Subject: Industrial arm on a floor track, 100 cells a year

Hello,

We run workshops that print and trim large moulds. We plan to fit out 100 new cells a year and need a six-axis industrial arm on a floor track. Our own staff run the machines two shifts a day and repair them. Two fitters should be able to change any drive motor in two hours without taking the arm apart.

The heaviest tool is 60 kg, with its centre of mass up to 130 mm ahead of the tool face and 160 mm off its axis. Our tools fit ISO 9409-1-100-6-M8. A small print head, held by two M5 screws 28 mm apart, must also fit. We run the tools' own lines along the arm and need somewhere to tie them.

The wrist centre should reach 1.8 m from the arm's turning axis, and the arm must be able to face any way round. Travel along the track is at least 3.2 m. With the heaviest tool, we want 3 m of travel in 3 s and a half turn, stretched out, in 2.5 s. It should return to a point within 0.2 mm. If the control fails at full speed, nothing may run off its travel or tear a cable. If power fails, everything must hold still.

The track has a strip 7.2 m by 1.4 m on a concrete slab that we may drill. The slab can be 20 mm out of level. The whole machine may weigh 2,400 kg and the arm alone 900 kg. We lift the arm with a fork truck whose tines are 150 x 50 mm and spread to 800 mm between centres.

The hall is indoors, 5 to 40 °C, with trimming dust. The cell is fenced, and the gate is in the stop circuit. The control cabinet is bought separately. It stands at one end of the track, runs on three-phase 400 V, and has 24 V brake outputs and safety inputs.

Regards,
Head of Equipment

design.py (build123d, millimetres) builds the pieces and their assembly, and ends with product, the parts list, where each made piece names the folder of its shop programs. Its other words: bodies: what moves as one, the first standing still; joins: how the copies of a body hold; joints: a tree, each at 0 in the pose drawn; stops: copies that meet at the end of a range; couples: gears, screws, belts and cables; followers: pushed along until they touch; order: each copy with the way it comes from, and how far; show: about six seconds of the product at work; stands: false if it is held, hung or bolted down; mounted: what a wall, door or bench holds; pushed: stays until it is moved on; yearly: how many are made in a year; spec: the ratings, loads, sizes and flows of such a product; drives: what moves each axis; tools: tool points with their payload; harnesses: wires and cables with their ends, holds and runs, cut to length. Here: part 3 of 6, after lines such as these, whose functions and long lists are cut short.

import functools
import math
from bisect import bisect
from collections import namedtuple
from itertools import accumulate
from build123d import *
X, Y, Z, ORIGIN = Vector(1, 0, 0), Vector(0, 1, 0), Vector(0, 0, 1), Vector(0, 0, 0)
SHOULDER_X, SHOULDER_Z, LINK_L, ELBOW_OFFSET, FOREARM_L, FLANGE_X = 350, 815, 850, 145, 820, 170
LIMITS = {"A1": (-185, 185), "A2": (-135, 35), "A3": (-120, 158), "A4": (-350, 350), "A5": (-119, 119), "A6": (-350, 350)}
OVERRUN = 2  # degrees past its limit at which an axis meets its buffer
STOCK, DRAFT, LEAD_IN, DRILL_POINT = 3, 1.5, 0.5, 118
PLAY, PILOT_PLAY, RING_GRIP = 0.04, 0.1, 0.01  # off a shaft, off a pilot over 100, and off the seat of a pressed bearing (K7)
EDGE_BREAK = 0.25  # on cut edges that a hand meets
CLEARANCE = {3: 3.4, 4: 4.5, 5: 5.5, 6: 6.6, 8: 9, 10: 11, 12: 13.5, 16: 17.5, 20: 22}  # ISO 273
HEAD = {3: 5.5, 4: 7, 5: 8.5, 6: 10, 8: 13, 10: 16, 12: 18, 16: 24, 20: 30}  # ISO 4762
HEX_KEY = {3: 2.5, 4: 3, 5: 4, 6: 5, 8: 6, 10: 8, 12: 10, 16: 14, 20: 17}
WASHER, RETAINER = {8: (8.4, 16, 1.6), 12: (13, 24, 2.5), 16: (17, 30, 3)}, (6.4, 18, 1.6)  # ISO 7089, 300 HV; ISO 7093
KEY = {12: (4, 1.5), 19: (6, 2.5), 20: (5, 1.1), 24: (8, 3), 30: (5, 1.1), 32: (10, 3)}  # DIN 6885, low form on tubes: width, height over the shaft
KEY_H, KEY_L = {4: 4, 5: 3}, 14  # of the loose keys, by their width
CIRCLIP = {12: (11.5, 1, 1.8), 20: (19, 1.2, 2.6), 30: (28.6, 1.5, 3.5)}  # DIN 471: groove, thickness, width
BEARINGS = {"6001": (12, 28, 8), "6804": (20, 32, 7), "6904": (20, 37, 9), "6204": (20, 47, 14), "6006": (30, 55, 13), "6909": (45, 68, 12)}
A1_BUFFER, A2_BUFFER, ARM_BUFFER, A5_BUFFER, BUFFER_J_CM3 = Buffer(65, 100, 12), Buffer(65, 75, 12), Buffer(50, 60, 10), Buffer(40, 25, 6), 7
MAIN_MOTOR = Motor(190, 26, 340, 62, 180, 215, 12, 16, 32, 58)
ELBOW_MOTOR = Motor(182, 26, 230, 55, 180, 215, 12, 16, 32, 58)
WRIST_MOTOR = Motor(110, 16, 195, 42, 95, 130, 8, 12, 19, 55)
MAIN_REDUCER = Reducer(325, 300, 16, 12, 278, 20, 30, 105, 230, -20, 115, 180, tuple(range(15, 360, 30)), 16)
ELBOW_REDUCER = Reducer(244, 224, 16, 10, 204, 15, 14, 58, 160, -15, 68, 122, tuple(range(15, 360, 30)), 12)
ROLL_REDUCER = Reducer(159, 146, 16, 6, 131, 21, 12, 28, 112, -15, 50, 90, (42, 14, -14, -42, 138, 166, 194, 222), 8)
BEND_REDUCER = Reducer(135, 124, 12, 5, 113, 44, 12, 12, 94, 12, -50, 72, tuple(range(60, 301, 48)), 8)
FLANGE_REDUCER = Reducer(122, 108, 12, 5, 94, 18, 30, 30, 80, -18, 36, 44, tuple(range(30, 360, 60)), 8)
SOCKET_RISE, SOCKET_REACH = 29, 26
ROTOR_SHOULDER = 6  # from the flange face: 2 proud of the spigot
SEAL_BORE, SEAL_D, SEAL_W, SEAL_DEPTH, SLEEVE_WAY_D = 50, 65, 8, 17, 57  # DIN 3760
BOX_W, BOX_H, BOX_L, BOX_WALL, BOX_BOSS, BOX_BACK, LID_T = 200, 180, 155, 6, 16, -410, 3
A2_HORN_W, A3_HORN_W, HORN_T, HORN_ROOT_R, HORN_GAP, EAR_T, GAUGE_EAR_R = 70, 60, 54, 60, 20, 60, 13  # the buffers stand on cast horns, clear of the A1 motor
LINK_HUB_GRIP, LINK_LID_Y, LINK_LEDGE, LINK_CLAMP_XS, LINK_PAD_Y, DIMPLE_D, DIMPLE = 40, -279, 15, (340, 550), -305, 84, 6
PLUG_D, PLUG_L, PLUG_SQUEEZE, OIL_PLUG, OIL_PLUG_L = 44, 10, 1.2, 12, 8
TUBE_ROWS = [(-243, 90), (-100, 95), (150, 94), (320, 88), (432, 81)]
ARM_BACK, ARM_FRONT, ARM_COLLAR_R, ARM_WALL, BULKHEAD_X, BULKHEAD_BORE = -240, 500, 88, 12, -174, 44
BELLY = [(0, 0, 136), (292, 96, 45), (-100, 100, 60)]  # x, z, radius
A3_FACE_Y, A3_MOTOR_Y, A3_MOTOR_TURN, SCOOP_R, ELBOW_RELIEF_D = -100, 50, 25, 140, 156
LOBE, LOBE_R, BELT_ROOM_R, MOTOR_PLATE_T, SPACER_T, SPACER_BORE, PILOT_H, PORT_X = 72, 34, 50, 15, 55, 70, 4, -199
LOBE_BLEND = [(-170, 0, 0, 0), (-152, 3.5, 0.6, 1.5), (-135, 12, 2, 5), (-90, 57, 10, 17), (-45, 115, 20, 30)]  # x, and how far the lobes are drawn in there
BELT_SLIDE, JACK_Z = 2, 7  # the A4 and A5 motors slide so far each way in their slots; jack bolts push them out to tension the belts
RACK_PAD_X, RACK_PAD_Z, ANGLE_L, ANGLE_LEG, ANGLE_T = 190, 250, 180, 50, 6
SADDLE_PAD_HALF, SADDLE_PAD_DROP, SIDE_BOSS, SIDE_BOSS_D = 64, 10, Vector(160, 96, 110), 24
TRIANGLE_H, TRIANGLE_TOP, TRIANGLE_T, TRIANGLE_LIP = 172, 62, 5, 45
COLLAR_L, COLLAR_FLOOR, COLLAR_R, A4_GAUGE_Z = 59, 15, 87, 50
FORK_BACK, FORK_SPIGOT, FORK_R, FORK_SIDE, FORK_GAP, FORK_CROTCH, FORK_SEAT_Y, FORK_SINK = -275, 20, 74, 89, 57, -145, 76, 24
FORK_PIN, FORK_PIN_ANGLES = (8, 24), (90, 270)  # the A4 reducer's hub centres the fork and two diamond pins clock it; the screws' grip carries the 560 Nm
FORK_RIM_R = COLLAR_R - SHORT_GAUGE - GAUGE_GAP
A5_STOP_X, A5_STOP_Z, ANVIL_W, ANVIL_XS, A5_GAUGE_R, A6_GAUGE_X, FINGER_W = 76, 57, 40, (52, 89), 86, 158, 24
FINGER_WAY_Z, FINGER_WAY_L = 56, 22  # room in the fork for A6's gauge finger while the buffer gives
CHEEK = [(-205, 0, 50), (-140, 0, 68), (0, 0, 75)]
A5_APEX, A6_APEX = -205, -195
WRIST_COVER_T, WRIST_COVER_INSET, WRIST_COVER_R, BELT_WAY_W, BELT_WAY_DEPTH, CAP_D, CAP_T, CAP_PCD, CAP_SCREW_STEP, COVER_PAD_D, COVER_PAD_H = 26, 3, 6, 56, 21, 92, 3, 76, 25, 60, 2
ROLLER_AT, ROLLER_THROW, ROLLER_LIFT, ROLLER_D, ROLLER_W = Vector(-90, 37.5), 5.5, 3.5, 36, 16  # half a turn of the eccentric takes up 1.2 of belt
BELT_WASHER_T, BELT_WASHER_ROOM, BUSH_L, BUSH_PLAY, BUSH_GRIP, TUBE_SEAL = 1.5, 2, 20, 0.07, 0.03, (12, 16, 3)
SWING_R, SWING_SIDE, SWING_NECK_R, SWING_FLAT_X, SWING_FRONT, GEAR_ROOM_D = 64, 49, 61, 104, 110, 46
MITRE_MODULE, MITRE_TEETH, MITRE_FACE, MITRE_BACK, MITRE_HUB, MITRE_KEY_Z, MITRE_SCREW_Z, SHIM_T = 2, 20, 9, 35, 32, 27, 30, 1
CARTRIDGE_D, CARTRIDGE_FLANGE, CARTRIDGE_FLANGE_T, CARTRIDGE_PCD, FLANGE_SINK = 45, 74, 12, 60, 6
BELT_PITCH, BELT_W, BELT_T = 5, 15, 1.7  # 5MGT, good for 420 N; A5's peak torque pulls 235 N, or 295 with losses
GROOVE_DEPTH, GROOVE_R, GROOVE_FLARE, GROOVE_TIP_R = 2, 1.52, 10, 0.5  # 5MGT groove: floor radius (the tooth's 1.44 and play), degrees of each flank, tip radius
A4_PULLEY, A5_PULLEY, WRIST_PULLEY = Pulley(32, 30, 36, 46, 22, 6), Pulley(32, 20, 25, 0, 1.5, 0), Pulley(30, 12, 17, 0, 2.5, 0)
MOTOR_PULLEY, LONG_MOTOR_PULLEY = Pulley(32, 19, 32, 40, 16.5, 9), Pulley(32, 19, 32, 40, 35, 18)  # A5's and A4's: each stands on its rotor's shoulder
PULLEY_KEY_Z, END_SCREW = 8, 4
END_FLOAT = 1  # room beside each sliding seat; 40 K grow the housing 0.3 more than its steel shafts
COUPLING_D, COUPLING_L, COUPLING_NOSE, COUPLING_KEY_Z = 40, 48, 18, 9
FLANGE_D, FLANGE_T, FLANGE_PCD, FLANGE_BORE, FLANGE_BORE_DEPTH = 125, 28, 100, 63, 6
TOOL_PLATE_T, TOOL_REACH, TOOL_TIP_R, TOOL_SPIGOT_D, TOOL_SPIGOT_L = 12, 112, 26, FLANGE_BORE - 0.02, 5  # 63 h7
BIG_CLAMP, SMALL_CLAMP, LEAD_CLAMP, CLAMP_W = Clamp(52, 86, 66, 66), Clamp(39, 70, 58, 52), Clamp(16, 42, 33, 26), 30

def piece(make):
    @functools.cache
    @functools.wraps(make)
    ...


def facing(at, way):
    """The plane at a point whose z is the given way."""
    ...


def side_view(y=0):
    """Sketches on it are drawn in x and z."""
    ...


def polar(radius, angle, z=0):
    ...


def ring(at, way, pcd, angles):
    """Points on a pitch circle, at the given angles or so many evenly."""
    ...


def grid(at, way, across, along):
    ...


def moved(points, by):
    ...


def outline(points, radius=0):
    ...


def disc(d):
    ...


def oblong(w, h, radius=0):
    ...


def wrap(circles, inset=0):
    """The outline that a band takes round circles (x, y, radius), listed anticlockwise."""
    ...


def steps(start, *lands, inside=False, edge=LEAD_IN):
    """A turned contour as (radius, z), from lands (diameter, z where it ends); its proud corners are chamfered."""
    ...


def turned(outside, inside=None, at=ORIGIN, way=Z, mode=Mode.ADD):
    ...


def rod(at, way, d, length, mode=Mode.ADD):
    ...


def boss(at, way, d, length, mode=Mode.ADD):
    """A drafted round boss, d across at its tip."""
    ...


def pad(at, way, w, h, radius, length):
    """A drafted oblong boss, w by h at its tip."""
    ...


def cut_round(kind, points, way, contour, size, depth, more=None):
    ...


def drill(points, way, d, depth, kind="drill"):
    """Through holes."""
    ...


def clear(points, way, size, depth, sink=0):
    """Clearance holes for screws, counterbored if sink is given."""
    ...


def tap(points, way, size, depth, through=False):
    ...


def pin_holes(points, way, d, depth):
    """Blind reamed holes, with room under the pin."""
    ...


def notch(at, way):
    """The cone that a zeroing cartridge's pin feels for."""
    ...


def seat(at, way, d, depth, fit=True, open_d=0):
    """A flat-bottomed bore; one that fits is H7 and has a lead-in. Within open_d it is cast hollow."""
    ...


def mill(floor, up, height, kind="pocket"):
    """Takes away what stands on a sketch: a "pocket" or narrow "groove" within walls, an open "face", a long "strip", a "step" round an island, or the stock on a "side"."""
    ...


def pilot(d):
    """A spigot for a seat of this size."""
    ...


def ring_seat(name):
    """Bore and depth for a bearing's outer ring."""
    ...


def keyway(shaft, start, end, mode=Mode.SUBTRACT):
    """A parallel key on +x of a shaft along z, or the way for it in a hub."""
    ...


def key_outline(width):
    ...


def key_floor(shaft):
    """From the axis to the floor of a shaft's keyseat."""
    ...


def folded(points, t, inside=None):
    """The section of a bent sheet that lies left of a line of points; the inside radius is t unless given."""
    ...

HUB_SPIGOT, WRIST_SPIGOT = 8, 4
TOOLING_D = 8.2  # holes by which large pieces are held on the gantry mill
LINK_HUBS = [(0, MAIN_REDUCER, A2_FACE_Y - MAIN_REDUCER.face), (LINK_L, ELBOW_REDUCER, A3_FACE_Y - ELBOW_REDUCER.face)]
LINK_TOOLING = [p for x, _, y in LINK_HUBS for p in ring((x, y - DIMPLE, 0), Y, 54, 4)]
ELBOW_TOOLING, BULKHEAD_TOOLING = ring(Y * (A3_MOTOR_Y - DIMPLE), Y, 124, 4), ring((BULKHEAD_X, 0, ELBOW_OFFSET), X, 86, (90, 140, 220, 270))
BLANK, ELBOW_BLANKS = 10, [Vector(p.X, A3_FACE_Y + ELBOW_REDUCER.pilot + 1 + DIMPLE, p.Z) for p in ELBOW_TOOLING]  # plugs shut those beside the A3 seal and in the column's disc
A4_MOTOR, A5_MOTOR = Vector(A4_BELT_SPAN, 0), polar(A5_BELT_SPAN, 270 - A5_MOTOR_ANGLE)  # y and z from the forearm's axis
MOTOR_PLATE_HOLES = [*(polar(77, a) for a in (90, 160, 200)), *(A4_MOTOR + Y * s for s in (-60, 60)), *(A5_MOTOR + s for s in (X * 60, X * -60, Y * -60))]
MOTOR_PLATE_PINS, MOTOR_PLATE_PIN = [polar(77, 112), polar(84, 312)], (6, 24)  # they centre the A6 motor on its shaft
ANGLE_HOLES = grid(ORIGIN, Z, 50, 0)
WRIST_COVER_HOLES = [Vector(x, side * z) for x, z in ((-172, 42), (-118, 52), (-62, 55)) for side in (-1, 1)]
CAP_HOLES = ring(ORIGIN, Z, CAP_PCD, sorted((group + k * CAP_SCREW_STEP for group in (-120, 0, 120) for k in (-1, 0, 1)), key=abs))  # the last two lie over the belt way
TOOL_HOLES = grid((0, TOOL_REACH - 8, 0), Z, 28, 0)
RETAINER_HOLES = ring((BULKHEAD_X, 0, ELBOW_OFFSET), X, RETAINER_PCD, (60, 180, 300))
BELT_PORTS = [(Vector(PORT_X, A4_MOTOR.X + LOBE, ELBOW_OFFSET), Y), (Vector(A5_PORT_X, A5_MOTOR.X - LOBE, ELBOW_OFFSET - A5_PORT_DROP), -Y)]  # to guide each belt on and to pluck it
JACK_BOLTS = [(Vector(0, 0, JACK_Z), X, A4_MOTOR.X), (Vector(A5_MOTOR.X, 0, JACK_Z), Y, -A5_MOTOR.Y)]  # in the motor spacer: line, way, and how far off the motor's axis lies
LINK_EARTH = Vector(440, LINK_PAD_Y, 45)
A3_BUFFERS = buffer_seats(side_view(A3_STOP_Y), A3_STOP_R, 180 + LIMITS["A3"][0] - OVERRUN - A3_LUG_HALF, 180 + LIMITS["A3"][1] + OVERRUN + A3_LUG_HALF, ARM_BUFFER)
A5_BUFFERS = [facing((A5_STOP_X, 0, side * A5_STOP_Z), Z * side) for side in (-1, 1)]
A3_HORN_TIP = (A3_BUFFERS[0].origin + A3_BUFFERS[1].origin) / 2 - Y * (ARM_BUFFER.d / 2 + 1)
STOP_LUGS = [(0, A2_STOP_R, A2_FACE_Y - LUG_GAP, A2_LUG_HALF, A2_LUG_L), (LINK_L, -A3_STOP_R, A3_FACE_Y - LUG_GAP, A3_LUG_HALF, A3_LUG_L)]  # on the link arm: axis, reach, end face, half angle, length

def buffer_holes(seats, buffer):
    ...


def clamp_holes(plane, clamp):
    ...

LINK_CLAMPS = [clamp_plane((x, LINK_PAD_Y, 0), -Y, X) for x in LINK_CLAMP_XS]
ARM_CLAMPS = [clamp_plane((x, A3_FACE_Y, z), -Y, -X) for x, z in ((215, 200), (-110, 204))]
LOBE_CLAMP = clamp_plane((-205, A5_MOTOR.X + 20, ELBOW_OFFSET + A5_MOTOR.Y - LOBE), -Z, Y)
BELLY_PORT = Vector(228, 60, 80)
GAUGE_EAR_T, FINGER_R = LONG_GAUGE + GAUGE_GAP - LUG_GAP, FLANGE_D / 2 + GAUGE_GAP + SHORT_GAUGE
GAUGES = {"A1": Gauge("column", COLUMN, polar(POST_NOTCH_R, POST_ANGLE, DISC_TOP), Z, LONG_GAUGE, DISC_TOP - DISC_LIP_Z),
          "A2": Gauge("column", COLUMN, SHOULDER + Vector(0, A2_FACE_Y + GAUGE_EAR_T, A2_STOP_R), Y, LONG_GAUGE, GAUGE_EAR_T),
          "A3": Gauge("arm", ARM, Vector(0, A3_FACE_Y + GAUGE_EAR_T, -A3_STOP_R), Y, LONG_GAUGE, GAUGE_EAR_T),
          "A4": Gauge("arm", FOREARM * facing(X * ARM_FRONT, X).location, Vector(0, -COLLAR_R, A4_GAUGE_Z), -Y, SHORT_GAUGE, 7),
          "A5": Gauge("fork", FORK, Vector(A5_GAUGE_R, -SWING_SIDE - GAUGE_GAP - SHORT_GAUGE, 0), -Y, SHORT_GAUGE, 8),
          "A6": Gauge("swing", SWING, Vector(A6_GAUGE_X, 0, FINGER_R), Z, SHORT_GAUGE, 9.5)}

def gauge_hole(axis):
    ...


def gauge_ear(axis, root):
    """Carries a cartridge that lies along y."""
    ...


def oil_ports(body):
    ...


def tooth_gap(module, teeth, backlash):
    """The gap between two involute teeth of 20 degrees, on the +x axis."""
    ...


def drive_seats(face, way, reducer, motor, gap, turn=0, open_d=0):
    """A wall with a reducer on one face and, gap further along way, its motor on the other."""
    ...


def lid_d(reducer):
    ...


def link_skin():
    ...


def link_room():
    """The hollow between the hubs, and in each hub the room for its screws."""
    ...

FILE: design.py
@piece
def make_link_arm():
    with BuildPart() as link:
        add(link_skin())
        add(link_room(), mode=Mode.SUBTRACT)
        for x, r, y in LINK_HUBS:
            seat((x, y + HUB_SPIGOT + STOCK, 0), -Y, r.body + 8, STOCK, fit=False, open_d=r.hub - 8)
            seat((x, y + HUB_SPIGOT, 0), -Y, r.hub, HUB_SPIGOT, open_d=DIMPLE_D)
            seat((x, LINK_PAD_Y, 0), Y, lid_d(r) + 1, LINK_LID_Y - LINK_PAD_Y, fit=False, open_d=lid_d(r) - 38)
            seat((x, y - LINK_HUB_GRIP - STOCK, 0), Y, lid_d(r) - 37, STOCK, fit=False, open_d=DIMPLE_D)
            clear(ring((x, y, 0), Y, r.hub_pcd, r.hub_angles), -Y, r.hub_screw, LINK_HUB_GRIP)
            tap(ring((x, LINK_LID_Y, 0), Y, lid_d(r) - 14, 4), Y, 5, 11)
        for x, reach, y, half, length in STOP_LUGS:
            mill(facing((x + reach, y, 0), Y) * oblong(length + 4, 8 * half), Y, STOCK, "face")
            notch((x + reach, y, 0), -Y)
        tap([LINK_EARTH], Y, 8, 16)
        drill(LINK_TOOLING, -Y, TOOLING_D, LINK_HUB_GRIP - 2 * DIMPLE)
        tap([p for plane in LINK_CLAMPS for p in clamp_holes(plane, SMALL_CLAMP)], Y, 6, 15)
    return link.part


def link_lid(reducer):
    with BuildPart() as lid:
        extrude(disc(lid_d(reducer)), LID_T)
        clear(ring(ORIGIN, Z, lid_d(reducer) - 14, 4), Z, 5, LID_T)
    return lid.part


@piece
def make_shoulder_lid():
    return link_lid(MAIN_REDUCER)


@piece
def make_elbow_lid():
    return link_lid(ELBOW_REDUCER)


# ======== Arm housing
def across_arm(x):
    """Sketches on it are drawn in y and z from the forearm's axis."""
    return facing((x, 0, ELBOW_OFFSET), X)


def lobes(side_in=0, low_in=0, slim=0):
    """The two lobes of the belt case, drawn in toward the tube by so much."""
    reach, drop = A4_MOTOR.X + LOBE - side_in, -A5_MOTOR.Y + LOBE - low_in
    return [Pos(reach / 2 - 10, 0) * oblong(reach + 20, 2 * (LOBE - slim), LOBE_R), Pos(A5_MOTOR.X, -drop / 2) * oblong(2 * (LOBE - slim), drop, LOBE_R)]


def drafted(circles, low, high, radius=0):
    """A slab across y round circles, which narrows both ways from the parting at y = 0."""
    with BuildPart() as slab:
        loft([side_view(y) * wrap(circles, abs(y) * math.tan(math.radians(DRAFT))) for y in (low, 0, high)], ruled=True)
        if radius:
            fillet(slab.edges().group_by(Axis.Y)[0] + slab.edges().group_by(Axis.Y)[-1], radius)
    return slab.part


@functools.cache
def arm_skin():
    with BuildPart() as skin:
        with BuildSketch(Plane((0, 0, ELBOW_OFFSET), x_dir=X, z_dir=Y)):
            with BuildLine():
                Spline(TUBE_ROWS)
                Polyline(TUBE_ROWS[-1], (TUBE_ROWS[-1][0] + 8, ARM_COLLAR_R), (ARM_FRONT + STOCK, ARM_COLLAR_R), (ARM_FRONT + STOCK, 0), (ARM_BACK - STOCK, 0), TUBE_ROWS[0])
            make_face()
        revolve(axis=Axis((0, 0, ELBOW_OFFSET), X))
        add(drafted(BELLY, -74, 66, 24))
        for k in (0, 1):
            loft([across_arm(x) * lobes(*drawn_in)[k] for x, *drawn_in in ((ARM_BACK - STOCK, 0, 0, 0), LOBE_BLEND[0])])
            loft([across_arm(x) * lobes(*drawn_in)[k] for x, *drawn_in in LOBE_BLEND])
        boss(Y * -20, -Y, ELBOW_REDUCER.od + 10, -20 - A3_FACE_Y + STOCK)
        horn = [plane.from_local_coords((side * hand * A3_HORN_W / 2, 0)) for plane, hand in zip(A3_BUFFERS, (1, -1)) for side in (-1, 1)]
        extrude(side_view(A3_HORN_TIP.Y) * outline([(p.X, p.Z) for p in horn], 3), -A3_HORN_TIP.Y - 55, dir=Y)
        boss((A3_HORN_TIP.X, 0, A3_HORN_TIP.Z), -Y, 104, -A3_FACE_Y - 1)
        gauge_ear("A3", Z * 36)
        for plane in ARM_CLAMPS:
            pad((plane.origin.X, 1, plane.origin.Z), -Y, CLAMP_W + 6, SMALL_CLAMP.length + 4, 6, 1 - A3_FACE_Y)
        for half, long, low, high in ((26, 38, -24, -2), (SADDLE_PAD_HALF, 44, -50, -SADDLE_PAD_DROP - 6)):
            add(drafted([(RACK_PAD_X + u, RACK_PAD_Z + v, 6) for u, v in ((-long, low), (long, low), (long, high), (-long, high))], -half, half))
        boss(SIDE_BOSS - Y * 24, Y, SIDE_BOSS_D, 24)
        turned([(SCOOP_R - 10, 0), (SCOOP_R, 10), (SCOOP_R + 8, 150)], at=Y * (A3_MOTOR_Y + STOCK), way=Y, mode=Mode.SUBTRACT)
    return skin.part


@functools.cache
def arm_room():
    """The hollow of tube and belly, and the belt room behind the bulkhead."""
    with BuildPart() as room:
        bore = ROLL_REDUCER.body / 2 - STOCK
        turned([(BULKHEAD_BORE / 2, BULKHEAD_X - 1), (BULKHEAD_BORE / 2, BULKHEAD_X + 22), (TUBE_ROWS[0][1] - ARM_WALL, BULKHEAD_X + 22), *((r - ARM_WALL, x) for x, r in TUBE_ROWS[1:]), (TUBE_ROWS[-1][1] - ARM_WALL, ARM_FRONT - 40), (bore, ARM_FRONT - 26), (bore, ARM_FRONT + STOCK)], at=Z * ELBOW_OFFSET, way=X)
        for k in (0, 1):
            loft([across_arm(x) * lobes(*drawn_in)[k] for x, *drawn_in in ((BULKHEAD_X + 24, 24, 17, 17), (-135, 30, 18, 19), (-75, 100, 30, 36))], ruled=True)
        extrude(side_view(22) * wrap([*BELLY[:2], (-70, 100, 60)], 16), 82)
        rod(Y * 17, Y, 2 * (SCOOP_R + ARM_WALL + 3), 100, Mode.SUBTRACT)
        rod(Y * -60, -Y, ELBOW_REDUCER.od + 14, 100, Mode.SUBTRACT)
        rod(Y * -70, Y, 90, 100, Mode.SUBTRACT)
        for y, way, depth in ((A3_FACE_Y - STOCK, Y, ELBOW_REDUCER.pilot + 1), (A3_MOTOR_Y + STOCK, -Y, 0)):
            boss(Y * y, way, ELBOW_RELIEF_D, STOCK + depth + DIMPLE)
        rod(Y * (A3_FACE_Y - STOCK), Y, ELBOW_REDUCER.body - 2 * STOCK, ELBOW_REDUCER.pilot + 1 + STOCK)
        rod(Y * A3_FACE_Y, Y, SLEEVE_WAY_D, A3_MOTOR_Y - A3_FACE_Y)
        with BuildSketch(across_arm(BULKHEAD_X)):
            Circle(BELT_ROOM_R + 14)
            for at in (A4_MOTOR, A5_MOTOR):
                add(wrap([(0, 0, BELT_ROOM_R), (at.X, at.Y, BELT_ROOM_R)]))
        extrude(amount=ARM_BACK - STOCK - BULKHEAD_X)
    return room.part


@functools.cache
def arm_casting():
    with BuildPart() as casting:
        add(arm_skin())
        add(arm_room(), mode=Mode.SUBTRACT)
    return casting.part


@piece
def make_arm_housing():
    front, r = Vector(ARM_FRONT, 0, ELBOW_OFFSET), ROLL_REDUCER
    with BuildPart() as arm:
        add(arm_casting())
        seat(Y * (A3_FACE_Y - STOCK), Y, ELBOW_REDUCER.od + 14, STOCK, fit=False, open_d=ELBOW_RELIEF_D)
        seat(Y * (A3_MOTOR_Y + STOCK), -Y, 2 * SCOOP_R - 26, STOCK, fit=False, open_d=ELBOW_RELIEF_D)
        drive_seats(Y * A3_FACE_Y, Y, ELBOW_REDUCER, ELBOW_MOTOR, A3_MOTOR_Y - A3_FACE_Y, A3_MOTOR_TURN, ELBOW_RELIEF_D)
        drill(ELBOW_TOOLING, -Y, TOOLING_D, A3_MOTOR_Y)
        drill(ELBOW_BLANKS, Y, TOOLING_D, A3_MOTOR_Y)
        tap(ELBOW_BLANKS, Y, BLANK, OIL_PLUG_L + 3)
        drill(BULKHEAD_TOOLING, X, TOOLING_D, 22)
        seat(front + X * STOCK, -X, 2 * ARM_COLLAR_R + 2, STOCK, fit=False, open_d=r.body - 2 * STOCK)
        seat(front, -X, r.body, 8, open_d=r.body - 2 * STOCK)
        tap(ring(front, X, r.pcd, r.count), -X, r.screw, 20)
        mill(across_arm(ARM_BACK) * (Pos(47, -65) * oblong(296, 316)), -X, STOCK, "face")
        seat((BULKHEAD_X, 0, ELBOW_OFFSET), X, *ring_seat("6006"))
        tap([across_arm(ARM_BACK).from_local_coords(p) for p in MOTOR_PLATE_HOLES], X, 8, 18)
        pin_holes([across_arm(ARM_BACK).from_local_coords(p) for p in MOTOR_PLATE_PINS], X, MOTOR_PLATE_PIN[0], MOTOR_PLATE_PIN[1] / 2)
        tap(RETAINER_HOLES, X, 6, 13)
        tap([SIDE_BOSS], -Y, 6, 13)
        for (at, out), depth in zip(BELT_PORTS, (27, 36)):
            seat(at, -out, PLUG_D, depth)
        mill(side_view(-28) * (Pos(RACK_PAD_X, RACK_PAD_Z + 12) * oblong(120, 24, 11)), Y, 56, "side")
        tap(moved(ANGLE_HOLES, (RACK_PAD_X, 0, RACK_PAD_Z)), -Z, 8, 16)
        seat(BELLY_PORT + Y * 28, -Y, PLUG_D + 16, 28, fit=False)
        seat(BELLY_PORT, -Y, PLUG_D, 40)
        buffer_holes(A3_BUFFERS, ARM_BUFFER)
        tap([p for plane in ARM_CLAMPS for p in clamp_holes(plane, SMALL_CLAMP)], Y, 6, 15)
        tap(clamp_holes(LOBE_CLAMP, LEAD_CLAMP), Z, 6, 13)
        gauge_hole("A3")
        oil_ports("arm")
    return arm.part


def motor_plate_outline():
    with BuildSketch(mode=Mode.PRIVATE) as shape:
        Circle(TUBE_ROWS[0][1])
        add(lobes())
    return shape.face()


@piece
def make_motor_plate():
    """Its face z = 0 carries the motors."""
    m = WRIST_MOTOR
    with BuildPart() as plate:
        extrude(motor_plate_outline(), MOTOR_PLATE_T)
        chamfer(plate.edges().group_by(Axis.Z)[0], EDGE_BREAK)
        for at, slide in ((ORIGIN, 0), (A4_MOTOR, BELT_SLIDE), (A5_MOTOR, BELT_SLIDE)):
            seat(at, Z, m.pilot + 2 * slide, MOTOR_PLATE_T + 0.5, fit=not slide)
            tap(ring(at, Z, m.pcd, 4), Z, m.screw, MOTOR_PLATE_T, through=True)
        clear(MOTOR_PLATE_HOLES, Z, 8, MOTOR_PLATE_T, sink=8.5)
        drill(MOTOR_PLATE_PINS, Z, MOTOR_PLATE_PIN[0], MOTOR_PLATE_T, "ream")
    return plate.part


@piece
def make_motor_spacer():
    m = WRIST_MOTOR
    with BuildPart() as spacer:
        extrude(oblong(m.side, m.side, m.corner / 2), SPACER_T)
        rod(ORIGIN, -Z, m.pilot - PLAY, PILOT_H)
        seat(Z * SPACER_T, -Z, m.pilot, PILOT_H + 1)
        seat(Z * (SPACER_T - PILOT_H - 1), -Z, SPACER_BORE, SPACER_T, fit=False)
        clear(ring(Z * SPACER_T, Z, m.pcd, 4), -Z, m.screw, SPACER_T)
        for at, out, _ in JACK_BOLTS:
            tap([at + out * m.side / 2], -out, 6, 15)
    return spacer.part


TRIANGLE_HOLES = grid((0, 0, 30), Y, 130, 0)


@piece
def make_bracket_angle():
    """The outside corner lies on the x axis."""
    with BuildPart() as angle:
        extrude(Plane.YZ * outline([(0, 0), (ANGLE_LEG, 0), (ANGLE_LEG, ANGLE_T), (ANGLE_T, ANGLE_T), (ANGLE_T, ANGLE_LEG), (0, ANGLE_LEG)]), ANGLE_L / 2, both=True)
        clear(moved(ANGLE_HOLES, Y * 28), Z, 8, ANGLE_T)
        tap(TRIANGLE_HOLES, Y, 6, ANGLE_T, through=True)
    return angle.part


@piece
def make_triangle_bracket():
    low, top, neck = 8, 8 + TRIANGLE_H, TRIANGLE_H - 6
    with BuildPart() as bracket:
        with BuildSketch(side_view()):
            add(outline([(-ANGLE_L / 2, low), (ANGLE_L / 2, low), (ANGLE_L / 2, 36), (TRIANGLE_TOP / 2, neck), (-TRIANGLE_TOP / 2, neck), (-ANGLE_L / 2, 36)]))
            add(outline([(-40, ANGLE_LEG + 2), (40, ANGLE_LEG + 2), (0, 138)], 6), mode=Mode.SUBTRACT)
        extrude(amount=TRIANGLE_T)
        extrude(Plane.YZ * folded([(0, neck), (0, top), (-TRIANGLE_LIP, top)], TRIANGLE_T), TRIANGLE_TOP / 2, both=True)
        clear(TRIANGLE_HOLES, -Y, 6, TRIANGLE_T)
    return bracket.part

# ======== Wrist
COLLAR_TURNING = steps(0, (2 * COLLAR_R, COLLAR_L), edge=1), steps(0, (ROLL_REDUCER.body, COLLAR_FLOOR), (ROLL_REDUCER.od + 1, COLLAR_L), inside=True)


@piece
def make_wrist_collar():
    with BuildPart() as collar:
        turned(*COLLAR_TURNING)
        clear(ring(ORIGIN, Z, ROLL_REDUCER.pcd, ROLL_REDUCER.count), Z, ROLL_REDUCER.screw, COLLAR_FLOOR)
        gauge_hole("A4")
    return collar.part


CHEEK_ROUND = [*CHEEK, CHEEK[1]]


@functools.cache
def fork_skin():
    with BuildPart() as skin:
        rim = FORK_RIM_R + STOCK
        turned([(rim, FORK_BACK - STOCK), (rim, FORK_BACK + 14), (FORK_R, FORK_BACK + 17), (70, FORK_CROTCH - 6), (60, FORK_CROTCH + 30)], way=X)
        add(drafted(CHEEK_ROUND, -FORK_SIDE - STOCK, FORK_SIDE + STOCK))
        extrude(Pos(FORK_CROTCH + 115, 0) * oblong(230, 2 * FORK_GAP, 10), FORK_R + 6, both=True, mode=Mode.SUBTRACT)
        # The anvil in the crotch, which the swing body's buffers meet
        flank = [Vector(x, 0, -A5_STOP_Z - A5_BUFFER.length).rotate(Axis.Y, LIMITS["A5"][1] + OVERRUN) for x in ANVIL_XS]
        half = [*((p.X, p.Z) for p in flank), (FORK_CROTCH, flank[-1].Z)]
        extrude(side_view() * outline(half + [(x, -z) for x, z in half[::-1]]), ANVIL_W / 2, both=True)
        ramp = FORK_CROTCH - FINGER_WAY_L
        extrude(side_view() * outline([(FORK_CROTCH, FINGER_WAY_Z), (FORK_CROTCH, FORK_R), (ramp - FORK_R + FINGER_WAY_Z, FORK_R), (ramp, FINGER_WAY_Z)]), FINGER_W / 2 + 2, both=True, mode=Mode.SUBTRACT)
        gauge_ear("A5", X * -28)
    return skin.part


@functools.cache
def fork_room():
    """The room for the gears, and the seats as cast."""
    with BuildPart() as room:
        turned(steps(FORK_BACK - STOCK, (ROLL_REDUCER.hub - 2 * STOCK, FORK_BACK + FORK_SPIGOT - STOCK), (40, FORK_BACK + FORK_SPIGOT + 18), (66, A6_APEX + MITRE_BACK - 2), edge=0), way=X)
        for side, apex in ((1, A5_APEX), (-1, A6_APEX)):
            turned(steps(10, (CARTRIDGE_D - 2 * STOCK, FORK_SEAT_Y + STOCK), (CARTRIDGE_FLANGE - 4, FORK_SIDE + STOCK), edge=0), at=X * apex, way=Y * side)
    return room.part


FORK_SCREWS = ring(X * (FORK_CROTCH - FORK_SINK), X, ROLL_REDUCER.hub_pcd, [a + 90 for a in ROLL_REDUCER.hub_angles])
FORK_PINS = ring(X * (FORK_BACK + FORK_SPIGOT), X, ROLL_REDUCER.hub_pcd, [a + 90 for a in FORK_PIN_ANGLES])


@piece
def make_wrist_fork():
    back, r, thick = X * FORK_BACK, ROLL_REDUCER, FORK_SIDE - FORK_SEAT_Y
    tip_seat, grip = A6_APEX + MITRE_BACK + SHIM_T, FORK_CROTCH - FORK_SINK - FORK_BACK - FORK_SPIGOT
    with BuildPart() as fork:
        add(fork_skin())
        add(fork_room(), mode=Mode.SUBTRACT)
        mill(facing(back, X) * disc(2 * FORK_RIM_R + 8), -X, STOCK, "face")
        mill(facing(back + X * 17, X) * Face(Wire.make_circle(FORK_RIM_R + 5), [Wire.make_circle(FORK_RIM_R)]), -X, 17, "step")
        chamfer(fork.faces().sort_by(Axis.X)[0].outer_wire().edges(), EDGE_BREAK)
        notch((ARM_FRONT + A4_GAUGE_Z - FOREARM_L, 0, -FORK_RIM_R), Z)
        seat(back, X, r.hub, FORK_SPIGOT)
        seat(back + X * FORK_SPIGOT, X, *ring_seat("6204"))
        seat(X * (A5_APEX - MITRE_BACK - SHIM_T), X, CARTRIDGE_D - 1, tip_seat - A5_APEX + MITRE_BACK + SHIM_T, fit=False)
        seat(X * tip_seat, X, *ring_seat("6001"))
        seat(X * (tip_seat + BEARINGS["6001"][2]), X, 22, 1, fit=False)
        wide = WASHER[r.hub_screw][1] + 1
        cut_round("counterbore", moved(FORK_SCREWS, X * FORK_SINK), -X, [(wide / 2, -1), (wide / 2, FORK_SINK)], wide, FORK_SINK)
        pin_holes(FORK_PINS, X, FORK_PIN[0], FORK_PIN[1] / 2)
        clear(moved(FORK_SCREWS, X * -grip), X, r.hub_screw, grip)
        for side, apex in ((1, A5_APEX), (-1, A6_APEX)):
            out = Y * side
            mill(side_view(side * FORK_SIDE) * wrap(CHEEK_ROUND), out, STOCK, "face")
            chamfer(fork.faces().sort_by(Axis(ORIGIN, out))[-1].outer_wire().edges(), EDGE_BREAK)
            tap([side_view(side * FORK_SIDE).from_local_coords(p) for p in WRIST_COVER_HOLES], -out, 5, 12)
            tap([facing(out * FORK_SIDE, out).from_local_coords(ROLLER_AT)], -out, 5, 15)
            for x, depth in ((apex, FORK_SEAT_Y - 4), (0, FORK_SEAT_Y - FORK_GAP + 1))[:1 if side > 0 else 2]:
                seat(X * x + out * FORK_SIDE, -out, CARTRIDGE_FLANGE + 2, thick, fit=False)
                seat(X * x + out * FORK_SEAT_Y, -out, CARTRIDGE_D, depth)
                tap(ring(X * x + out * FORK_SEAT_Y, Y, CARTRIDGE_PCD, 4), -out, 5, 12)
        seat(Y * FORK_SIDE, -Y, BEND_REDUCER.od + 1, thick, fit=False)
        seat(Y * FORK_SEAT_Y, -Y, BEND_REDUCER.body, FORK_SEAT_Y - FORK_GAP + 1)
        tap(ring(Y * FORK_SEAT_Y, Y, BEND_REDUCER.pcd, BEND_REDUCER.count), -Y, 5, FORK_SEAT_Y - FORK_GAP, through=True)
        gauge_hole("A5")
        oil_ports("fork")
    return fork.part


@piece
def make_wrist_cover():
    with BuildPart() as cover:
        extrude(wrap(CHEEK_ROUND, WRIST_COVER_INSET), WRIST_COVER_T)
        fillet(cover.edges().group_by(Axis.Z)[-1], WRIST_COVER_R)
        rod((A5_APEX, 0, WRIST_COVER_T), Z, COVER_PAD_D, COVER_PAD_H)
        mill(Pos(0, 0, BELT_WAY_DEPTH) * wrap([(A5_APEX, 0, BELT_WAY_W / 2), (0, 0, BELT_WAY_W / 2)]), -Z, BELT_WAY_DEPTH)
        mill(Pos(0, 0, BELT_WAY_DEPTH + BELT_WASHER_ROOM) * wrap([(x, 0, 12) for x in (A5_APEX, A6_APEX)]), -Z, BELT_WASHER_ROOM)
        seat(ROLLER_AT, Z, ROLLER_D + 2 * ROLLER_THROW + 3, BELT_WAY_DEPTH, fit=False)
        seat(Z * WRIST_COVER_T, -Z, BELT_WAY_W - 4, WRIST_COVER_T - BELT_WAY_DEPTH + 1, fit=False)
        clear(moved(WRIST_COVER_HOLES, Z * WRIST_COVER_T), -Z, 5, WRIST_COVER_T, sink=6)
        tap(moved(CAP_HOLES, Z * WRIST_COVER_T), -Z, 6, 11)
    return cover.part


@piece
def make_wrist_cap():
    with BuildPart() as cap:
        extrude(disc(CAP_D), CAP_T)
        clear(CAP_HOLES, Z, 6, CAP_T)
    return cap.part


@functools.cache
def swing_skin():
    with BuildPart() as skin:
        add(drafted([(0, 0, SWING_R), (60, 0, 34)], -SWING_SIDE - STOCK, SWING_SIDE + STOCK))
        loft([Plane.YZ.offset(x) * Face(Wire([Edge.make_ellipse(w, SWING_NECK_R)])) for x, w in ((0, 44), (SWING_FLAT_X - 20, SWING_NECK_R - 4), (SWING_FLAT_X, SWING_NECK_R - 0.1), (SWING_FRONT + STOCK, SWING_NECK_R - 0.1))], ruled=True)
        # The finger that holds A6's cartridge over the tool flange
        root, tip, low = SWING_FRONT - 18, A6_GAUGE_X + 10, SWING_NECK_R
        extrude(side_view() * outline([(root, low - 4), (SWING_FRONT, low - 4), (SWING_FRONT + STOCK, low), (tip, low), (tip, FINGER_R), (SWING_FRONT + STOCK, FINGER_R)]), FINGER_W / 2, both=True)
    return skin.part


@functools.cache
def swing_room():
    """The seats as cast, and the way between the mitre gears."""
    with BuildPart() as room:
        rod(Y * (SWING_SIDE + STOCK), -Y, BEND_REDUCER.body - 4, SWING_SIDE - FORK_SEAT_Y - BEND_REDUCER.face - WRIST_SPIGOT)
        rod(Y * -(SWING_SIDE + STOCK), Y, 52, 50)
        turned(steps(12, (GEAR_ROOM_D - 2 * STOCK, SWING_FRONT - FLANGE_REDUCER.pilot + 2), (FLANGE_REDUCER.body - 2 * STOCK, SWING_FRONT + STOCK), edge=0), way=X)
    return room.part


@piece
def make_swing_body():
    front, hub_y = X * SWING_FRONT, FORK_SEAT_Y + BEND_REDUCER.face
    with BuildPart() as swing:
        add(swing_skin())
        add(swing_room(), mode=Mode.SUBTRACT)
        for side in (-1, 1):
            mill(side_view(side * SWING_SIDE) * (Pos(SWING_FLAT_X - 90, 0) * oblong(180, 2 * SWING_R + 10, 12)), Y * side, SWING_NECK_R - SWING_SIDE)
        seat(Y * SWING_SIDE, -Y, BEND_REDUCER.body + 2, SWING_SIDE - hub_y - WRIST_SPIGOT, fit=False)
        seat(Y * (hub_y + WRIST_SPIGOT), -Y, BEND_REDUCER.hub, WRIST_SPIGOT)
        tap(ring(Y * hub_y, Y, BEND_REDUCER.hub_pcd, BEND_REDUCER.hub_angles), -Y, BEND_REDUCER.hub_screw, 19)
        seat(Y * -SWING_SIDE, Y, *ring_seat("6909"))
        seat(Y * (BEARINGS["6909"][2] - SWING_SIDE), Y, 58, 26, fit=False)
        seat(X * (FLANGE_X - 1), -X, 2 * (FINGER_R - GAUGES["A6"].wall), FLANGE_X - 1 - SWING_FRONT, fit=False, open_d=FLANGE_REDUCER.body - 2 * STOCK)
        seat(front, -X, FLANGE_REDUCER.body, FLANGE_REDUCER.pilot + 1)
        seat(front - X * (FLANGE_REDUCER.pilot + 1), -X, GEAR_ROOM_D, SWING_FRONT - FLANGE_REDUCER.pilot - 9, fit=False)
        tap(ring(front, X, FLANGE_REDUCER.pcd, NECK_SCREW_ANGLES), -X, FLANGE_REDUCER.screw, 13)
        for plane in A5_BUFFERS:
            seat(plane.offset(6).origin, -plane.z_dir, A5_BUFFER.d + 2, 6, fit=False)
        buffer_holes(A5_BUFFERS, A5_BUFFER)
        notch((A5_GAUGE_R, -SWING_SIDE, 0), Y)
        gauge_hole("A6")
        oil_ports("swing")
    return swing.part


NECK_SCREW_ANGLES = [side * a for side in (-1, 1) for a in range(40, 141, 20)]
FLANGE_TURNING = steps(-FLANGE_T, (FLANGE_D, 0), edge=1), steps(-FLANGE_T, (FLANGE_REDUCER.hub, WRIST_SPIGOT - FLANGE_T), (22, -FLANGE_BORE_DEPTH), (FLANGE_BORE, 0), inside=True)
FLANGE_HOLES, FLANGE_PIN = ring(ORIGIN, Z, FLANGE_PCD, range(0, 360, 60)), polar(FLANGE_PCD / 2, 270)


@piece
def make_tool_flange():
    r = FLANGE_REDUCER
    with BuildPart() as flange:
        turned(*FLANGE_TURNING)
        clear(ring(Z * -FLANGE_BORE_DEPTH, Z, r.hub_pcd, r.hub_angles), -Z, r.hub_screw, FLANGE_T - FLANGE_BORE_DEPTH - WRIST_SPIGOT, sink=9)
        tap(FLANGE_HOLES, -Z, 8, 16)
        drill([FLANGE_PIN], -Z, 8, FLANGE_T, "ream")
        notch((0, FLANGE_D / 2, A6_GAUGE_X - FLANGE_X), -Y)
    return flange.part


def tool_outline():
    return wrap([(0, 0, FLANGE_D / 2), (0, TOOL_REACH, TOOL_TIP_R)])


@piece
def make_tool_plate():
    """Located by its spigot and a diamond pin: ISO 9409-1-100-6-M8."""
    with BuildPart() as plate:
        extrude(tool_outline(), TOOL_PLATE_T)
        chamfer(plate.faces().filter_by(Plane.XY).edges(), EDGE_BREAK)
        turned(steps(-TOOL_SPIGOT_L, (TOOL_SPIGOT_D, 1)))
        clear(FLANGE_HOLES, Z, 8, TOOL_PLATE_T)
        drill([FLANGE_PIN], Z, 8, TOOL_PLATE_T, "ream")
        clear(TOOL_HOLES, Z, 5, TOOL_PLATE_T)
    return plate.part


# ======== Wrist drive. Places along the forearm are measured from A3.
def pulley_d(pulley):
    return round(pulley.teeth * BELT_PITCH / math.pi - 1.14, 2)


def teeth_end(pulley):
    return 1 + pulley.hub_l + BELT_W


def pulley_l(pulley):
    """One without a hub has a nose, on which its belt washer or circlip bears."""
    return teeth_end(pulley) + (0 if pulley.hub else 1)


def pulley_turning(p):
    bore = [(p.bore, pulley_l(p) - BEARINGS["6904"][2]), (BEARINGS["6904"][1], pulley_l(p))] if p == A4_PULLEY else [(p.bore, pulley_l(p))]
    rim = [(pulley_d(p) + 4, p.hub_l + 1), (pulley_d(p), teeth_end(p))]
    lands = [(p.hub, p.hub_l - 0.5), *rim] if p.hub else [*rim, (round(pulley_d(p)) - 8, pulley_l(p))]
    return steps(0, (p.boss, 1), *lands, edge=0.3), steps(0, *bore, inside=True, edge=0.3)


def groove_flank(p, tool=0):
    """The +y side of the groove on +x: where the floor ends, where the tip radius starts, and where it meets the rim; or the way of a cutter of radius tool."""
    rim, out, along = pulley_d(p) / 2, polar(1, 90 + GROOVE_FLARE), polar(1, GROOVE_FLARE)
    floor = X * (rim - GROOVE_DEPTH + GROOVE_R)
    foot = floor + out * (GROOVE_R + GROOVE_TIP_R)
    tip = foot + along * (math.sqrt((rim - GROOVE_TIP_R) ** 2 - foot.dot(out) ** 2) - foot.dot(along))
    return floor + out * (GROOVE_R - tool), tip - out * (GROOVE_TIP_R + tool), tip.normalized() * (rim + tool)


def pulley(p):
    root, tip, rim = groove_flank(p)
    with BuildSketch(mode=Mode.PRIVATE) as groove:
        with BuildLine():
            RadiusArc((pulley_d(p) / 2 - GROOVE_DEPTH, 0), root, GROOVE_R)
            Line(root, tip)
            RadiusArc(tip, rim, -GROOVE_TIP_R)
            Polyline(rim, rim + X, (rim.X + 1, 0))
            mirror(about=Plane.XZ)
        make_face()
    with BuildPart() as wheel:
        turned(*pulley_turning(p))
        with BuildSketch(Plane.XY.offset(p.hub_l + 1)):
            with PolarLocations(0, p.teeth):
                add(groove.sketch)
        extrude(amount=BELT_W, mode=Mode.SUBTRACT)
        keyway(p.bore, 0, pulley_l(p))
        if p.hub:
            tap([(p.hub / 2, 0, p.screw_z)], -X, 5, (p.hub - p.bore) / 2, through=True)
    return wheel.part


@piece
def make_a4_pulley():
    return pulley(A4_PULLEY)


@piece
def make_a5_pulley():
    return pulley(A5_PULLEY)


@piece
def make_motor_pulley():
    return pulley(MOTOR_PULLEY)


@piece
def make_long_motor_pulley():
    return pulley(LONG_MOTOR_PULLEY)


@piece
def make_wrist_pulley():
    return pulley(WRIST_PULLEY)


MOTOR_FACE_X, A5_PULLEY_X = ARM_BACK - MOTOR_PLATE_T, BULKHEAD_X - pulley_l(A4_PULLEY) - END_FLOAT
A5_NOSE_X, A5_BEARING_X = A5_PULLEY_X - pulley_l(A5_PULLEY), FOREARM_L + FORK_BACK + FORK_SPIGOT
COUPLING_X, ROLL_X, ROLL_INPUT_Z, ROLL_KEY_Z, ROLL_SOCKET_L = A5_NOSE_X - 4.5, ARM_FRONT + COLLAR_FLOOR, -36, -26, 26
STEADY_X = ROLL_X + ROLL_INPUT_Z + ROLL_SOCKET_L + END_FLOAT
WRIST_PULLEY_Y = FORK_SEAT_Y + CARTRIDGE_FLANGE_T
MITRE_NOSE = 15
SHAFT_PLAY, SHAFT_OVER, SHAFT_RELIEF, GROOVE_PLAY = 0.01, 0.005, 0.1, 0.1  # g6 on bought shafts, the cartridge and sliding seats; k5 on made shafts, whose hubs are tapped on
CROSS_COLLAR_D, CROSS_COLLAR = 15, (MITRE_BACK + SHIM_T + BEARINGS["6001"][2], WRIST_PULLEY_Y - BEARINGS["6001"][2])
# Each long shaft has one fixed bearing. A4's is the 6006, and its front slides on its greased key in the reducer's input. A5's is the 6204, and the outer rings
# of its 6904 and 6804 slide (H7). A6's is the 6001, and its coupling slides on the motor's key. A5 and A6 would whirl at 6,700 rpm, and turn at 4,300 at most.
# keys: the middle of each key. clips: the face of each circlip that bears, and the side on which the circlip lies. lands: diameter and end of each but a last k5 one.
Shaft = namedtuple("Shaft", "d bore start end keys clips lands", defaults=((), ()))
A4_SHAFT = Shaft(30, 24, A5_PULLEY_X + 11, STEADY_X - 2 * END_FLOAT, (BULKHEAD_X - PULLEY_KEY_Z, ROLL_X + ROLL_KEY_Z), ((BULKHEAD_X + BEARINGS["6006"][2], 1),),
                 ((30 + SHAFT_OVER, BULKHEAD_X + BEARINGS["6006"][2] + 1), (30 - SHAFT_PLAY, STEADY_X - 2 * END_FLOAT)))
A5_SHAFT = Shaft(20, 13, COUPLING_X + 1, FOREARM_L + A5_APEX - MITRE_NOSE, (A5_PULLEY_X - PULLEY_KEY_Z, FOREARM_L + A5_APEX - MITRE_KEY_Z), ((A5_NOSE_X, -1), (A5_BEARING_X, -1)),
                 ((20 + SHAFT_OVER, A5_PULLEY_X + BEARINGS["6904"][2]), (22, STEADY_X), (20 + SHAFT_OVER, STEADY_X + BEARINGS["6804"][2] + 1), (20 - SHAFT_RELIEF, A5_BEARING_X - 5)))
A6_SHAFT = Shaft(12, 0, COUPLING_X - COUPLING_NOSE, FOREARM_L + A6_APEX + MITRE_BACK + SHIM_T + 8, (COUPLING_X - COUPLING_KEY_Z, FOREARM_L + A6_APEX + MITRE_KEY_Z), ((FOREARM_L + A6_APEX + MITRE_NOSE, -1),))
CROSS_SHAFT = Shaft(12, 0, MITRE_NOSE, WRIST_PULLEY_Y + pulley_l(WRIST_PULLEY) - 0.5, (MITRE_KEY_Z, WRIST_PULLEY_Y + PULLEY_KEY_Z), (), ((12 + SHAFT_OVER, CROSS_COLLAR[0]), (CROSS_COLLAR_D, CROSS_COLLAR[1])))
# A steady bush drops down the relieved bore of the A5 shaft, and a sizing mandrel presses it its own length onto a flat shoulder.
BUSH_D, BUSH_WAY_D, BUSH_DEPTH, BUSH_LEAD, REAMER_LEAD = 14, 14.2, 160, 1, 0.5


def shaft_lands(s):
    """Diameter and end of each land, along z from 0."""
    lands = [(d, end - s.start) for d, end in s.lands]
    return lands if s.lands and s.lands[-1][1] == s.end else [*lands, (s.d + SHAFT_OVER, s.end - s.start)]


def clip_groove(s, face, side):
    """Its two walls, along z from 0."""
    return sorted((face - s.start - side * GROOVE_PLAY, face - s.start + side * CIRCLIP[s.d][1]))


def shaft_turning(s, stock=0):
    """Outside and bore along z from 0, with so much left on the diameter for grinding."""
    length, way = s.end - s.start, BUSH_DEPTH - BUSH_L
    bore = steps(0, (s.bore, length), inside=True, edge=0.4) if s.bore else None
    if s == A5_SHAFT:
        seat_end = [(BUSH_WAY_D / 2, way), (BUSH_D / 2, way + 0.1), (BUSH_D / 2, BUSH_DEPTH - REAMER_LEAD), (BUSH_D / 2 - 0.1, BUSH_DEPTH), (s.bore / 2, BUSH_DEPTH)]
        mouths = steps(0, (BUSH_WAY_D, length - TUBE_SEAL[2]), (TUBE_SEAL[1], length), inside=True, edge=0.4)
        bore = [*mouths[:2], *seat_end, *((r, length - z) for r, z in seat_end[::-1]), *mouths[2:]]
    square, chamfered = (steps(0, *((d + stock, end) for d, end in shaft_lands(s)), edge=edge) for edge in (0, LEAD_IN + stock / 2))
    return [*chamfered[:2], *square[1:-1], *chamfered[-2:]], bore


def shaft(s):
    """Ground bar, or tube that is ground true to its bore; the keyseats lie on +x."""
    with BuildPart() as bar:
        turned(*shaft_turning(s))
        for face, side in s.clips:
            low, high = clip_groove(s, face, side)
            turned(*(steps(low, (d, high), edge=0) for d in (s.d + 1, CIRCLIP[s.d][0])), mode=Mode.SUBTRACT)
        for at in s.keys:
            mill(facing((key_floor(s.d), 0, at - s.start), X) * key_outline(KEY[s.d][0]), X, s.d / 2 + 0.5 - key_floor(s.d))
        if s == CROSS_SHAFT:
            tap([Z * (s.end - s.start)], -Z, END_SCREW, 10)
    return bar.part


@piece
def make_a4_shaft():
    return shaft(A4_SHAFT)


@piece
def make_a5_shaft():
    return shaft(A5_SHAFT)


@piece
def make_a6_shaft():
    return shaft(A6_SHAFT)


@piece
def make_cross_shaft():
    return shaft(CROSS_SHAFT)


@piece
def make_belt_washer():
    """Clamps a wrist pulley on its shaft and is its outer flange; it comes off to change the belt."""
    with BuildPart() as washer:
        extrude(disc(round(pulley_d(WRIST_PULLEY)) + 4), BELT_WASHER_T)
        clear([ORIGIN], Z, END_SCREW, BELT_WASHER_T)
    return washer.part


ROLLER_H = ROLLER_LIFT + 2 * BEARINGS["6804"][2]
ECCENTRIC_TURNING = steps(0, (BEARINGS["6804"][0] + 3, ROLLER_LIFT), (BEARINGS["6804"][0] + SHAFT_OVER, ROLLER_H), edge=0.3)


@piece
def make_roller_eccentric():
    """Carries a belt's tension roller; a pin in the small hole turns it round its screw."""
    with BuildPart() as eccentric:
        turned(ECCENTRIC_TURNING)
        clear([(0, -ROLLER_THROW, ROLLER_H)], -Z, 5, ROLLER_H)
        drill([(0, ROLLER_THROW, ROLLER_H)], -Z, 4, ROLLER_H)
    return eccentric.part


ROLLER_TURNING = steps(0, (ROLLER_D, ROLLER_W), edge=0.3), steps(0, (BEARINGS["6804"][1] - 2, 1), (ring_seat("6804")[0], ROLLER_W), inside=True, edge=0.3)


@piece
def make_belt_roller():
    with BuildPart() as roller:
        turned(*ROLLER_TURNING)
    return roller.part


COUPLING_TURNING = steps(0, (COUPLING_D, COUPLING_L)), steps(0, (A6_SHAFT.d, COUPLING_NOSE), (WRIST_MOTOR.shaft, COUPLING_L), inside=True)


@piece
def make_coupling():
    with BuildPart() as sleeve:
        turned(*COUPLING_TURNING)
        mill(facing((8, 0, COUPLING_L), X) * oblong(KEY[WRIST_MOTOR.shaft][0], 2 * (COUPLING_L - COUPLING_NOSE) - 1, 2.5), X, COUPLING_D / 2 - 8)
        keyway(A6_SHAFT.d, 0, COUPLING_L)
        tap([(COUPLING_D / 2, 0, COUPLING_KEY_Z)], -X, 5, (COUPLING_D - A6_SHAFT.d) / 2, through=True)
    return sleeve.part


# The outer rings are a push fit (H7), and the seats leave the shaft 0.1 of end float.
CARTRIDGE_NOSE, CARTRIDGE_SEAT, CARTRIDGE_SEAT_L = MITRE_BACK + SHIM_T - FORK_SEAT_Y, BEARINGS["6001"][1], BEARINGS["6001"][2] + 0.05
CARTRIDGE_TURNING = (steps(CARTRIDGE_NOSE, (CARTRIDGE_D - SHAFT_PLAY, 0), (CARTRIDGE_FLANGE, CARTRIDGE_FLANGE_T)),
                     steps(CARTRIDGE_NOSE, (CARTRIDGE_SEAT, CARTRIDGE_NOSE + CARTRIDGE_SEAT_L), (24, CARTRIDGE_FLANGE_T - CARTRIDGE_SEAT_L), (CARTRIDGE_SEAT, CARTRIDGE_FLANGE_T), inside=True))


@piece
def make_bearing_cartridge():
    with BuildPart() as cartridge:
        turned(*CARTRIDGE_TURNING)
        clear(ring(Z * CARTRIDGE_FLANGE_T, Z, CARTRIDGE_PCD, 4), -Z, 5, CARTRIDGE_FLANGE_T, sink=FLANGE_SINK)
    return cartridge.part


# ======== Bought units
@piece
def make_mitre_gear(bore):
    """Straight teeth; the apex of the pitch cone is the origin."""
    r = MITRE_MODULE * MITRE_TEETH / 2
    cone, rise = r * math.sqrt(2), MITRE_MODULE / math.sqrt(2)
    small = 1 - MITRE_FACE / cone
    tip, heel = (r + rise, r - rise), (r - 2 * rise, r + 2 * rise)
    toe = (2 * r * small - MITRE_NOSE, MITRE_NOSE)
    gap = Plane((0, 0, 2 * r), x_dir=(1, 0, -1), z_dir=(1, 0, 1)) * tooth_gap(MITRE_MODULE, MITRE_TEETH * math.sqrt(2), 0.15)
    with BuildPart() as gear:
        turned([toe, (tip[0] * small, tip[1] * small), tip, heel, (MITRE_HUB / 2, heel[1]), (MITRE_HUB / 2, MITRE_BACK)], [(bore / 2, MITRE_NOSE), (bore / 2, MITRE_BACK)])
        with PolarLocations(0, MITRE_TEETH):
            add(Solid.make_loft([gap.outer_wire().transform_geometry(Matrix([[f, 0, 0, 0], [0, f, 0, 0], [0, 0, f, 0]])) for f in (small - 0.1, 1.05)], True), mode=Mode.SUBTRACT)
        keyway(bore, MITRE_NOSE, MITRE_BACK)
        tap([(MITRE_HUB / 2, 0, MITRE_SCREW_Z)], -X, 5, (MITRE_HUB - bore) / 2, through=True)
    return gear.part


@piece
def make_belt(p, span):
    # Its teeth are left off
    r = pulley_d(p) / 2
    with BuildPart() as belt:
        with BuildSketch():
            add(wrap([(0, 0, r + BELT_T), (span, 0, r + BELT_T)]))
            add(wrap([(0, 0, r), (span, 0, r)]), mode=Mode.SUBTRACT)
        extrude(amount=BELT_W)
    return belt.part


def rotor_lands(m, gap=0):
    """Front journal, magnet pack, brake disc, rear journal and resolver."""
    back, journal = m.length - m.cap, m.shaft + 6 + gap / 10
    return [(journal, 35 - gap), (0.52 * m.side + gap, back - 45 + gap), (journal, back - 30 - gap), (0.6 * m.side + gap, back - 22 + gap), (journal, back + 8), (20 + gap, m.length - 14 + gap)]


def socket_places(m):
    """Power and resolver socket, on the motor's +x face."""
    return [Vector(m.side / 2, 0, m.length - m.cap - 30), Vector(0.43 * m.side, 0, m.length - m.cap / 2 - 2)]


@piece
def make_motor(m):
    """The flange face is z = 0, and the shaft points to -z."""
    flute, back = m.pcd / math.sqrt(8) - HEAD[m.screw] / 2 - 2, m.length - m.cap
    with BuildPart() as motor:
        extrude(oblong(m.side, m.side, m.corner / 2), m.flange)
        rod(ORIGIN, -Z, pilot(m.pilot), PILOT_H)
        for start, end, slim in ((m.flange, 0.3 * back, 0), (0.3 * back, back - 60, 4), (back - 60, back, 0)):
            with BuildSketch(Plane.XY.offset(start)):
                Rectangle(m.side - slim, m.side - slim)
                with GridLocations(2 * flute + m.side, 2 * flute + m.side, 2, 2):
                    RectangleRounded(m.side, m.side, HEAD[m.screw] / 2 + 2, mode=Mode.SUBTRACT)
            extrude(amount=end - start)
        with BuildSketch(Plane.XY.offset(back)) as cap:
            Rectangle(0.86 * m.side, 0.86 * m.side)
            chamfer(cap.vertices(), 0.86 * m.side - 2 * flute - 6)
        extrude(amount=m.cap)
        chamfer(motor.edges().group_by(Axis.Z)[-1], 6)
        turned(steps(m.length, (0.45 * m.side, m.length + 4), (0.2 * m.side, m.length + m.side / 10), edge=1.5))
        for at in grid(Z * m.length, Z, 0.62 * m.side, 0):
            rod(at, Z, HEAD[6], 4)
            with BuildSketch(facing(at + Z, Z)):
                RegularPolygon(HEX_KEY[6] / 2, 6, major_radius=False)
            extrude(amount=3, mode=Mode.SUBTRACT)
        turned(steps(-PILOT_H, *rotor_lands(m, 1), edge=0), mode=Mode.SUBTRACT)
        clear(ring(ORIGIN, Z, m.pcd, 4), Z, m.screw, m.flange)
        if m == WRIST_MOTOR:
            with BuildSketch():
                with Locations(ring(ORIGIN, Z, m.pcd, 4)):
                    SlotCenterToCenter(2 * BELT_SLIDE, CLEARANCE[m.screw], 90)
            extrude(amount=m.flange, mode=Mode.SUBTRACT)
        for at in socket_places(m):
            tap([at], -X, 16, 10)
    return motor.part


@piece
def make_rotor(m):
    with BuildPart() as rotor:
        turned(steps(-m.shaft_l, (m.shaft - SHAFT_PLAY, -ROTOR_SHOULDER), *rotor_lands(m)))
        keyway(m.shaft, 2 - m.shaft_l, -ROTOR_SHOULDER - 2, Mode.ADD)
    return rotor.part


@piece
def make_motor_socket():
    """An angled M23 socket that can be turned; its mouth faces +x."""
    with BuildPart() as socket:
        turned(steps(-6, (16, 0), (28, 4), (22, SOCKET_RISE + 12), edge=1))
        turned(steps(0, (21, 12), (23, SOCKET_REACH)), at=Z * SOCKET_RISE, way=X)
    return socket.part


def race(r):
    """Where the main bearing lies between case and hub."""
    mid, half = (r.length - r.pilot) / 2, (r.length + r.pilot) / 4
    return (r.hub + r.body) / 2, mid - half, mid + half


def case_angles(r):
    return NECK_SCREW_ANGLES if r == FLANGE_REDUCER else r.count


def case_sink(r):
    return FLANGE_SINK if r in (BEND_REDUCER, FLANGE_REDUCER) else 0


CASE_DRAIN = Vector(MAIN_REDUCER.body / 2, 0, MAIN_REDUCER.length - 12)


@piece
def make_reducer_case(r):
    d, low, high = race(r)
    with BuildPart() as case:
        lands = [(pilot(r.body), 0), (r.od, r.flange), (r.body, r.length)][:3 if r.length > r.flange else 2]
        turned(steps(-r.pilot, *lands), steps(-r.pilot, (r.hub + 1, low - PLAY), (d + 2 * PLAY, high + PLAY), (r.hub + 1, r.length), inside=True, edge=0))
        clear(ring(Z * r.flange, Z, r.pcd, case_angles(r)), -Z, r.screw, r.flange, sink=case_sink(r))
        if r == MAIN_REDUCER:
            tap([CASE_DRAIN], -X, OIL_PLUG, (r.body - r.hub) / 2, through=True)
    return case.part


def input_lands(r, gap=0):
    """The input's first journal and its pinion or eccentric, inside the hub."""
    (_, low, high), d = race(r), SEAL_BORE if r in (MAIN_REDUCER, ELBOW_REDUCER) else 40 if r == ROLL_REDUCER else 25
    return [(d + gap, low - gap), (d + 12 + gap, high + gap)]


@piece
def make_reducer_hub(r):
    (d, low, high), (start, end) = race(r), sorted((r.back, r.face))
    with BuildPart() as hub:
        turned(steps(start, (pilot(r.hub), low), (d, high), (pilot(r.hub), end)))
        lands = input_lands(r, 2 * PLAY)
        turned(steps(start, *lands, *([(lands[0][0], end)] if r in (ROLL_REDUCER, BEND_REDUCER) else []), edge=0), mode=Mode.SUBTRACT)
        if r == BEND_REDUCER:
            clear(ring(Z * r.back, Z, r.hub_pcd, r.hub_angles), -Z, r.hub_screw, end - start, sink=9)
        else:
            tap(ring(Z * r.face, Z, r.hub_pcd, r.hub_angles), -Z, r.hub_screw, 2 * r.hub_screw)
        if r == ROLL_REDUCER:
            pin_holes(ring(Z * r.face, Z, r.hub_pcd, FORK_PIN_ANGLES), -Z, FORK_PIN[0], FORK_PIN[1] / 2)
    return hub.part


@piece
def make_reducer_input(r, gap=0):
    """With gap, a keyed sleeve for the shaft of a motor that stands so far behind the mounting face; its blind keyway leaves a wall of 5."""
    lands = input_lands(r)
    with BuildPart() as sleeve:
        if gap:
            turned(steps(8 - gap, *lands))
            rod(Z * (8 - gap), Z, MAIN_MOTOR.shaft, MAIN_MOTOR.shaft_l - 6, Mode.SUBTRACT)
            keyway(MAIN_MOTOR.shaft, 8 - gap, MAIN_MOTOR.shaft_l - gap)
        elif r == ROLL_REDUCER:
            shoulder, (_, ring_d, ring_w) = ROLL_INPUT_Z + ROLL_SOCKET_L, BEARINGS["6804"]
            turned(steps(ROLL_INPUT_Z, (46, r.back - 1), *lands), steps(ROLL_INPUT_Z, (A4_SHAFT.d, shoulder), (ring_d, shoulder + ring_w + 3 * END_FLOAT), (ring_d + 2, lands[-1][1]), inside=True))
            keyway(A4_SHAFT.d, ROLL_INPUT_Z, shoulder - 2)
        elif r == BEND_REDUCER:
            turned(steps(r.face + 4, *lands, (lands[0][0], r.back), (CROSS_SHAFT.d - SHAFT_PLAY, CROSS_SHAFT.end - FORK_SEAT_Y)))
            keyway(CROSS_SHAFT.d, r.back + 1, r.back + 1 + KEY_L, Mode.ADD)
            tap([Z * (CROSS_SHAFT.end - FORK_SEAT_Y)], -Z, END_SCREW, 10)
        else:
            turned(steps(MITRE_NOSE - SWING_FRONT, (CROSS_SHAFT.d - SHAFT_PLAY, MITRE_BACK + SHIM_T - SWING_FRONT), *lands))
            extrude(facing((key_floor(CROSS_SHAFT.d), 0, MITRE_KEY_Z - SWING_FRONT), X) * key_outline(KEY[CROSS_SHAFT.d][0]), CROSS_SHAFT.d, mode=Mode.SUBTRACT)
    return sleeve.part
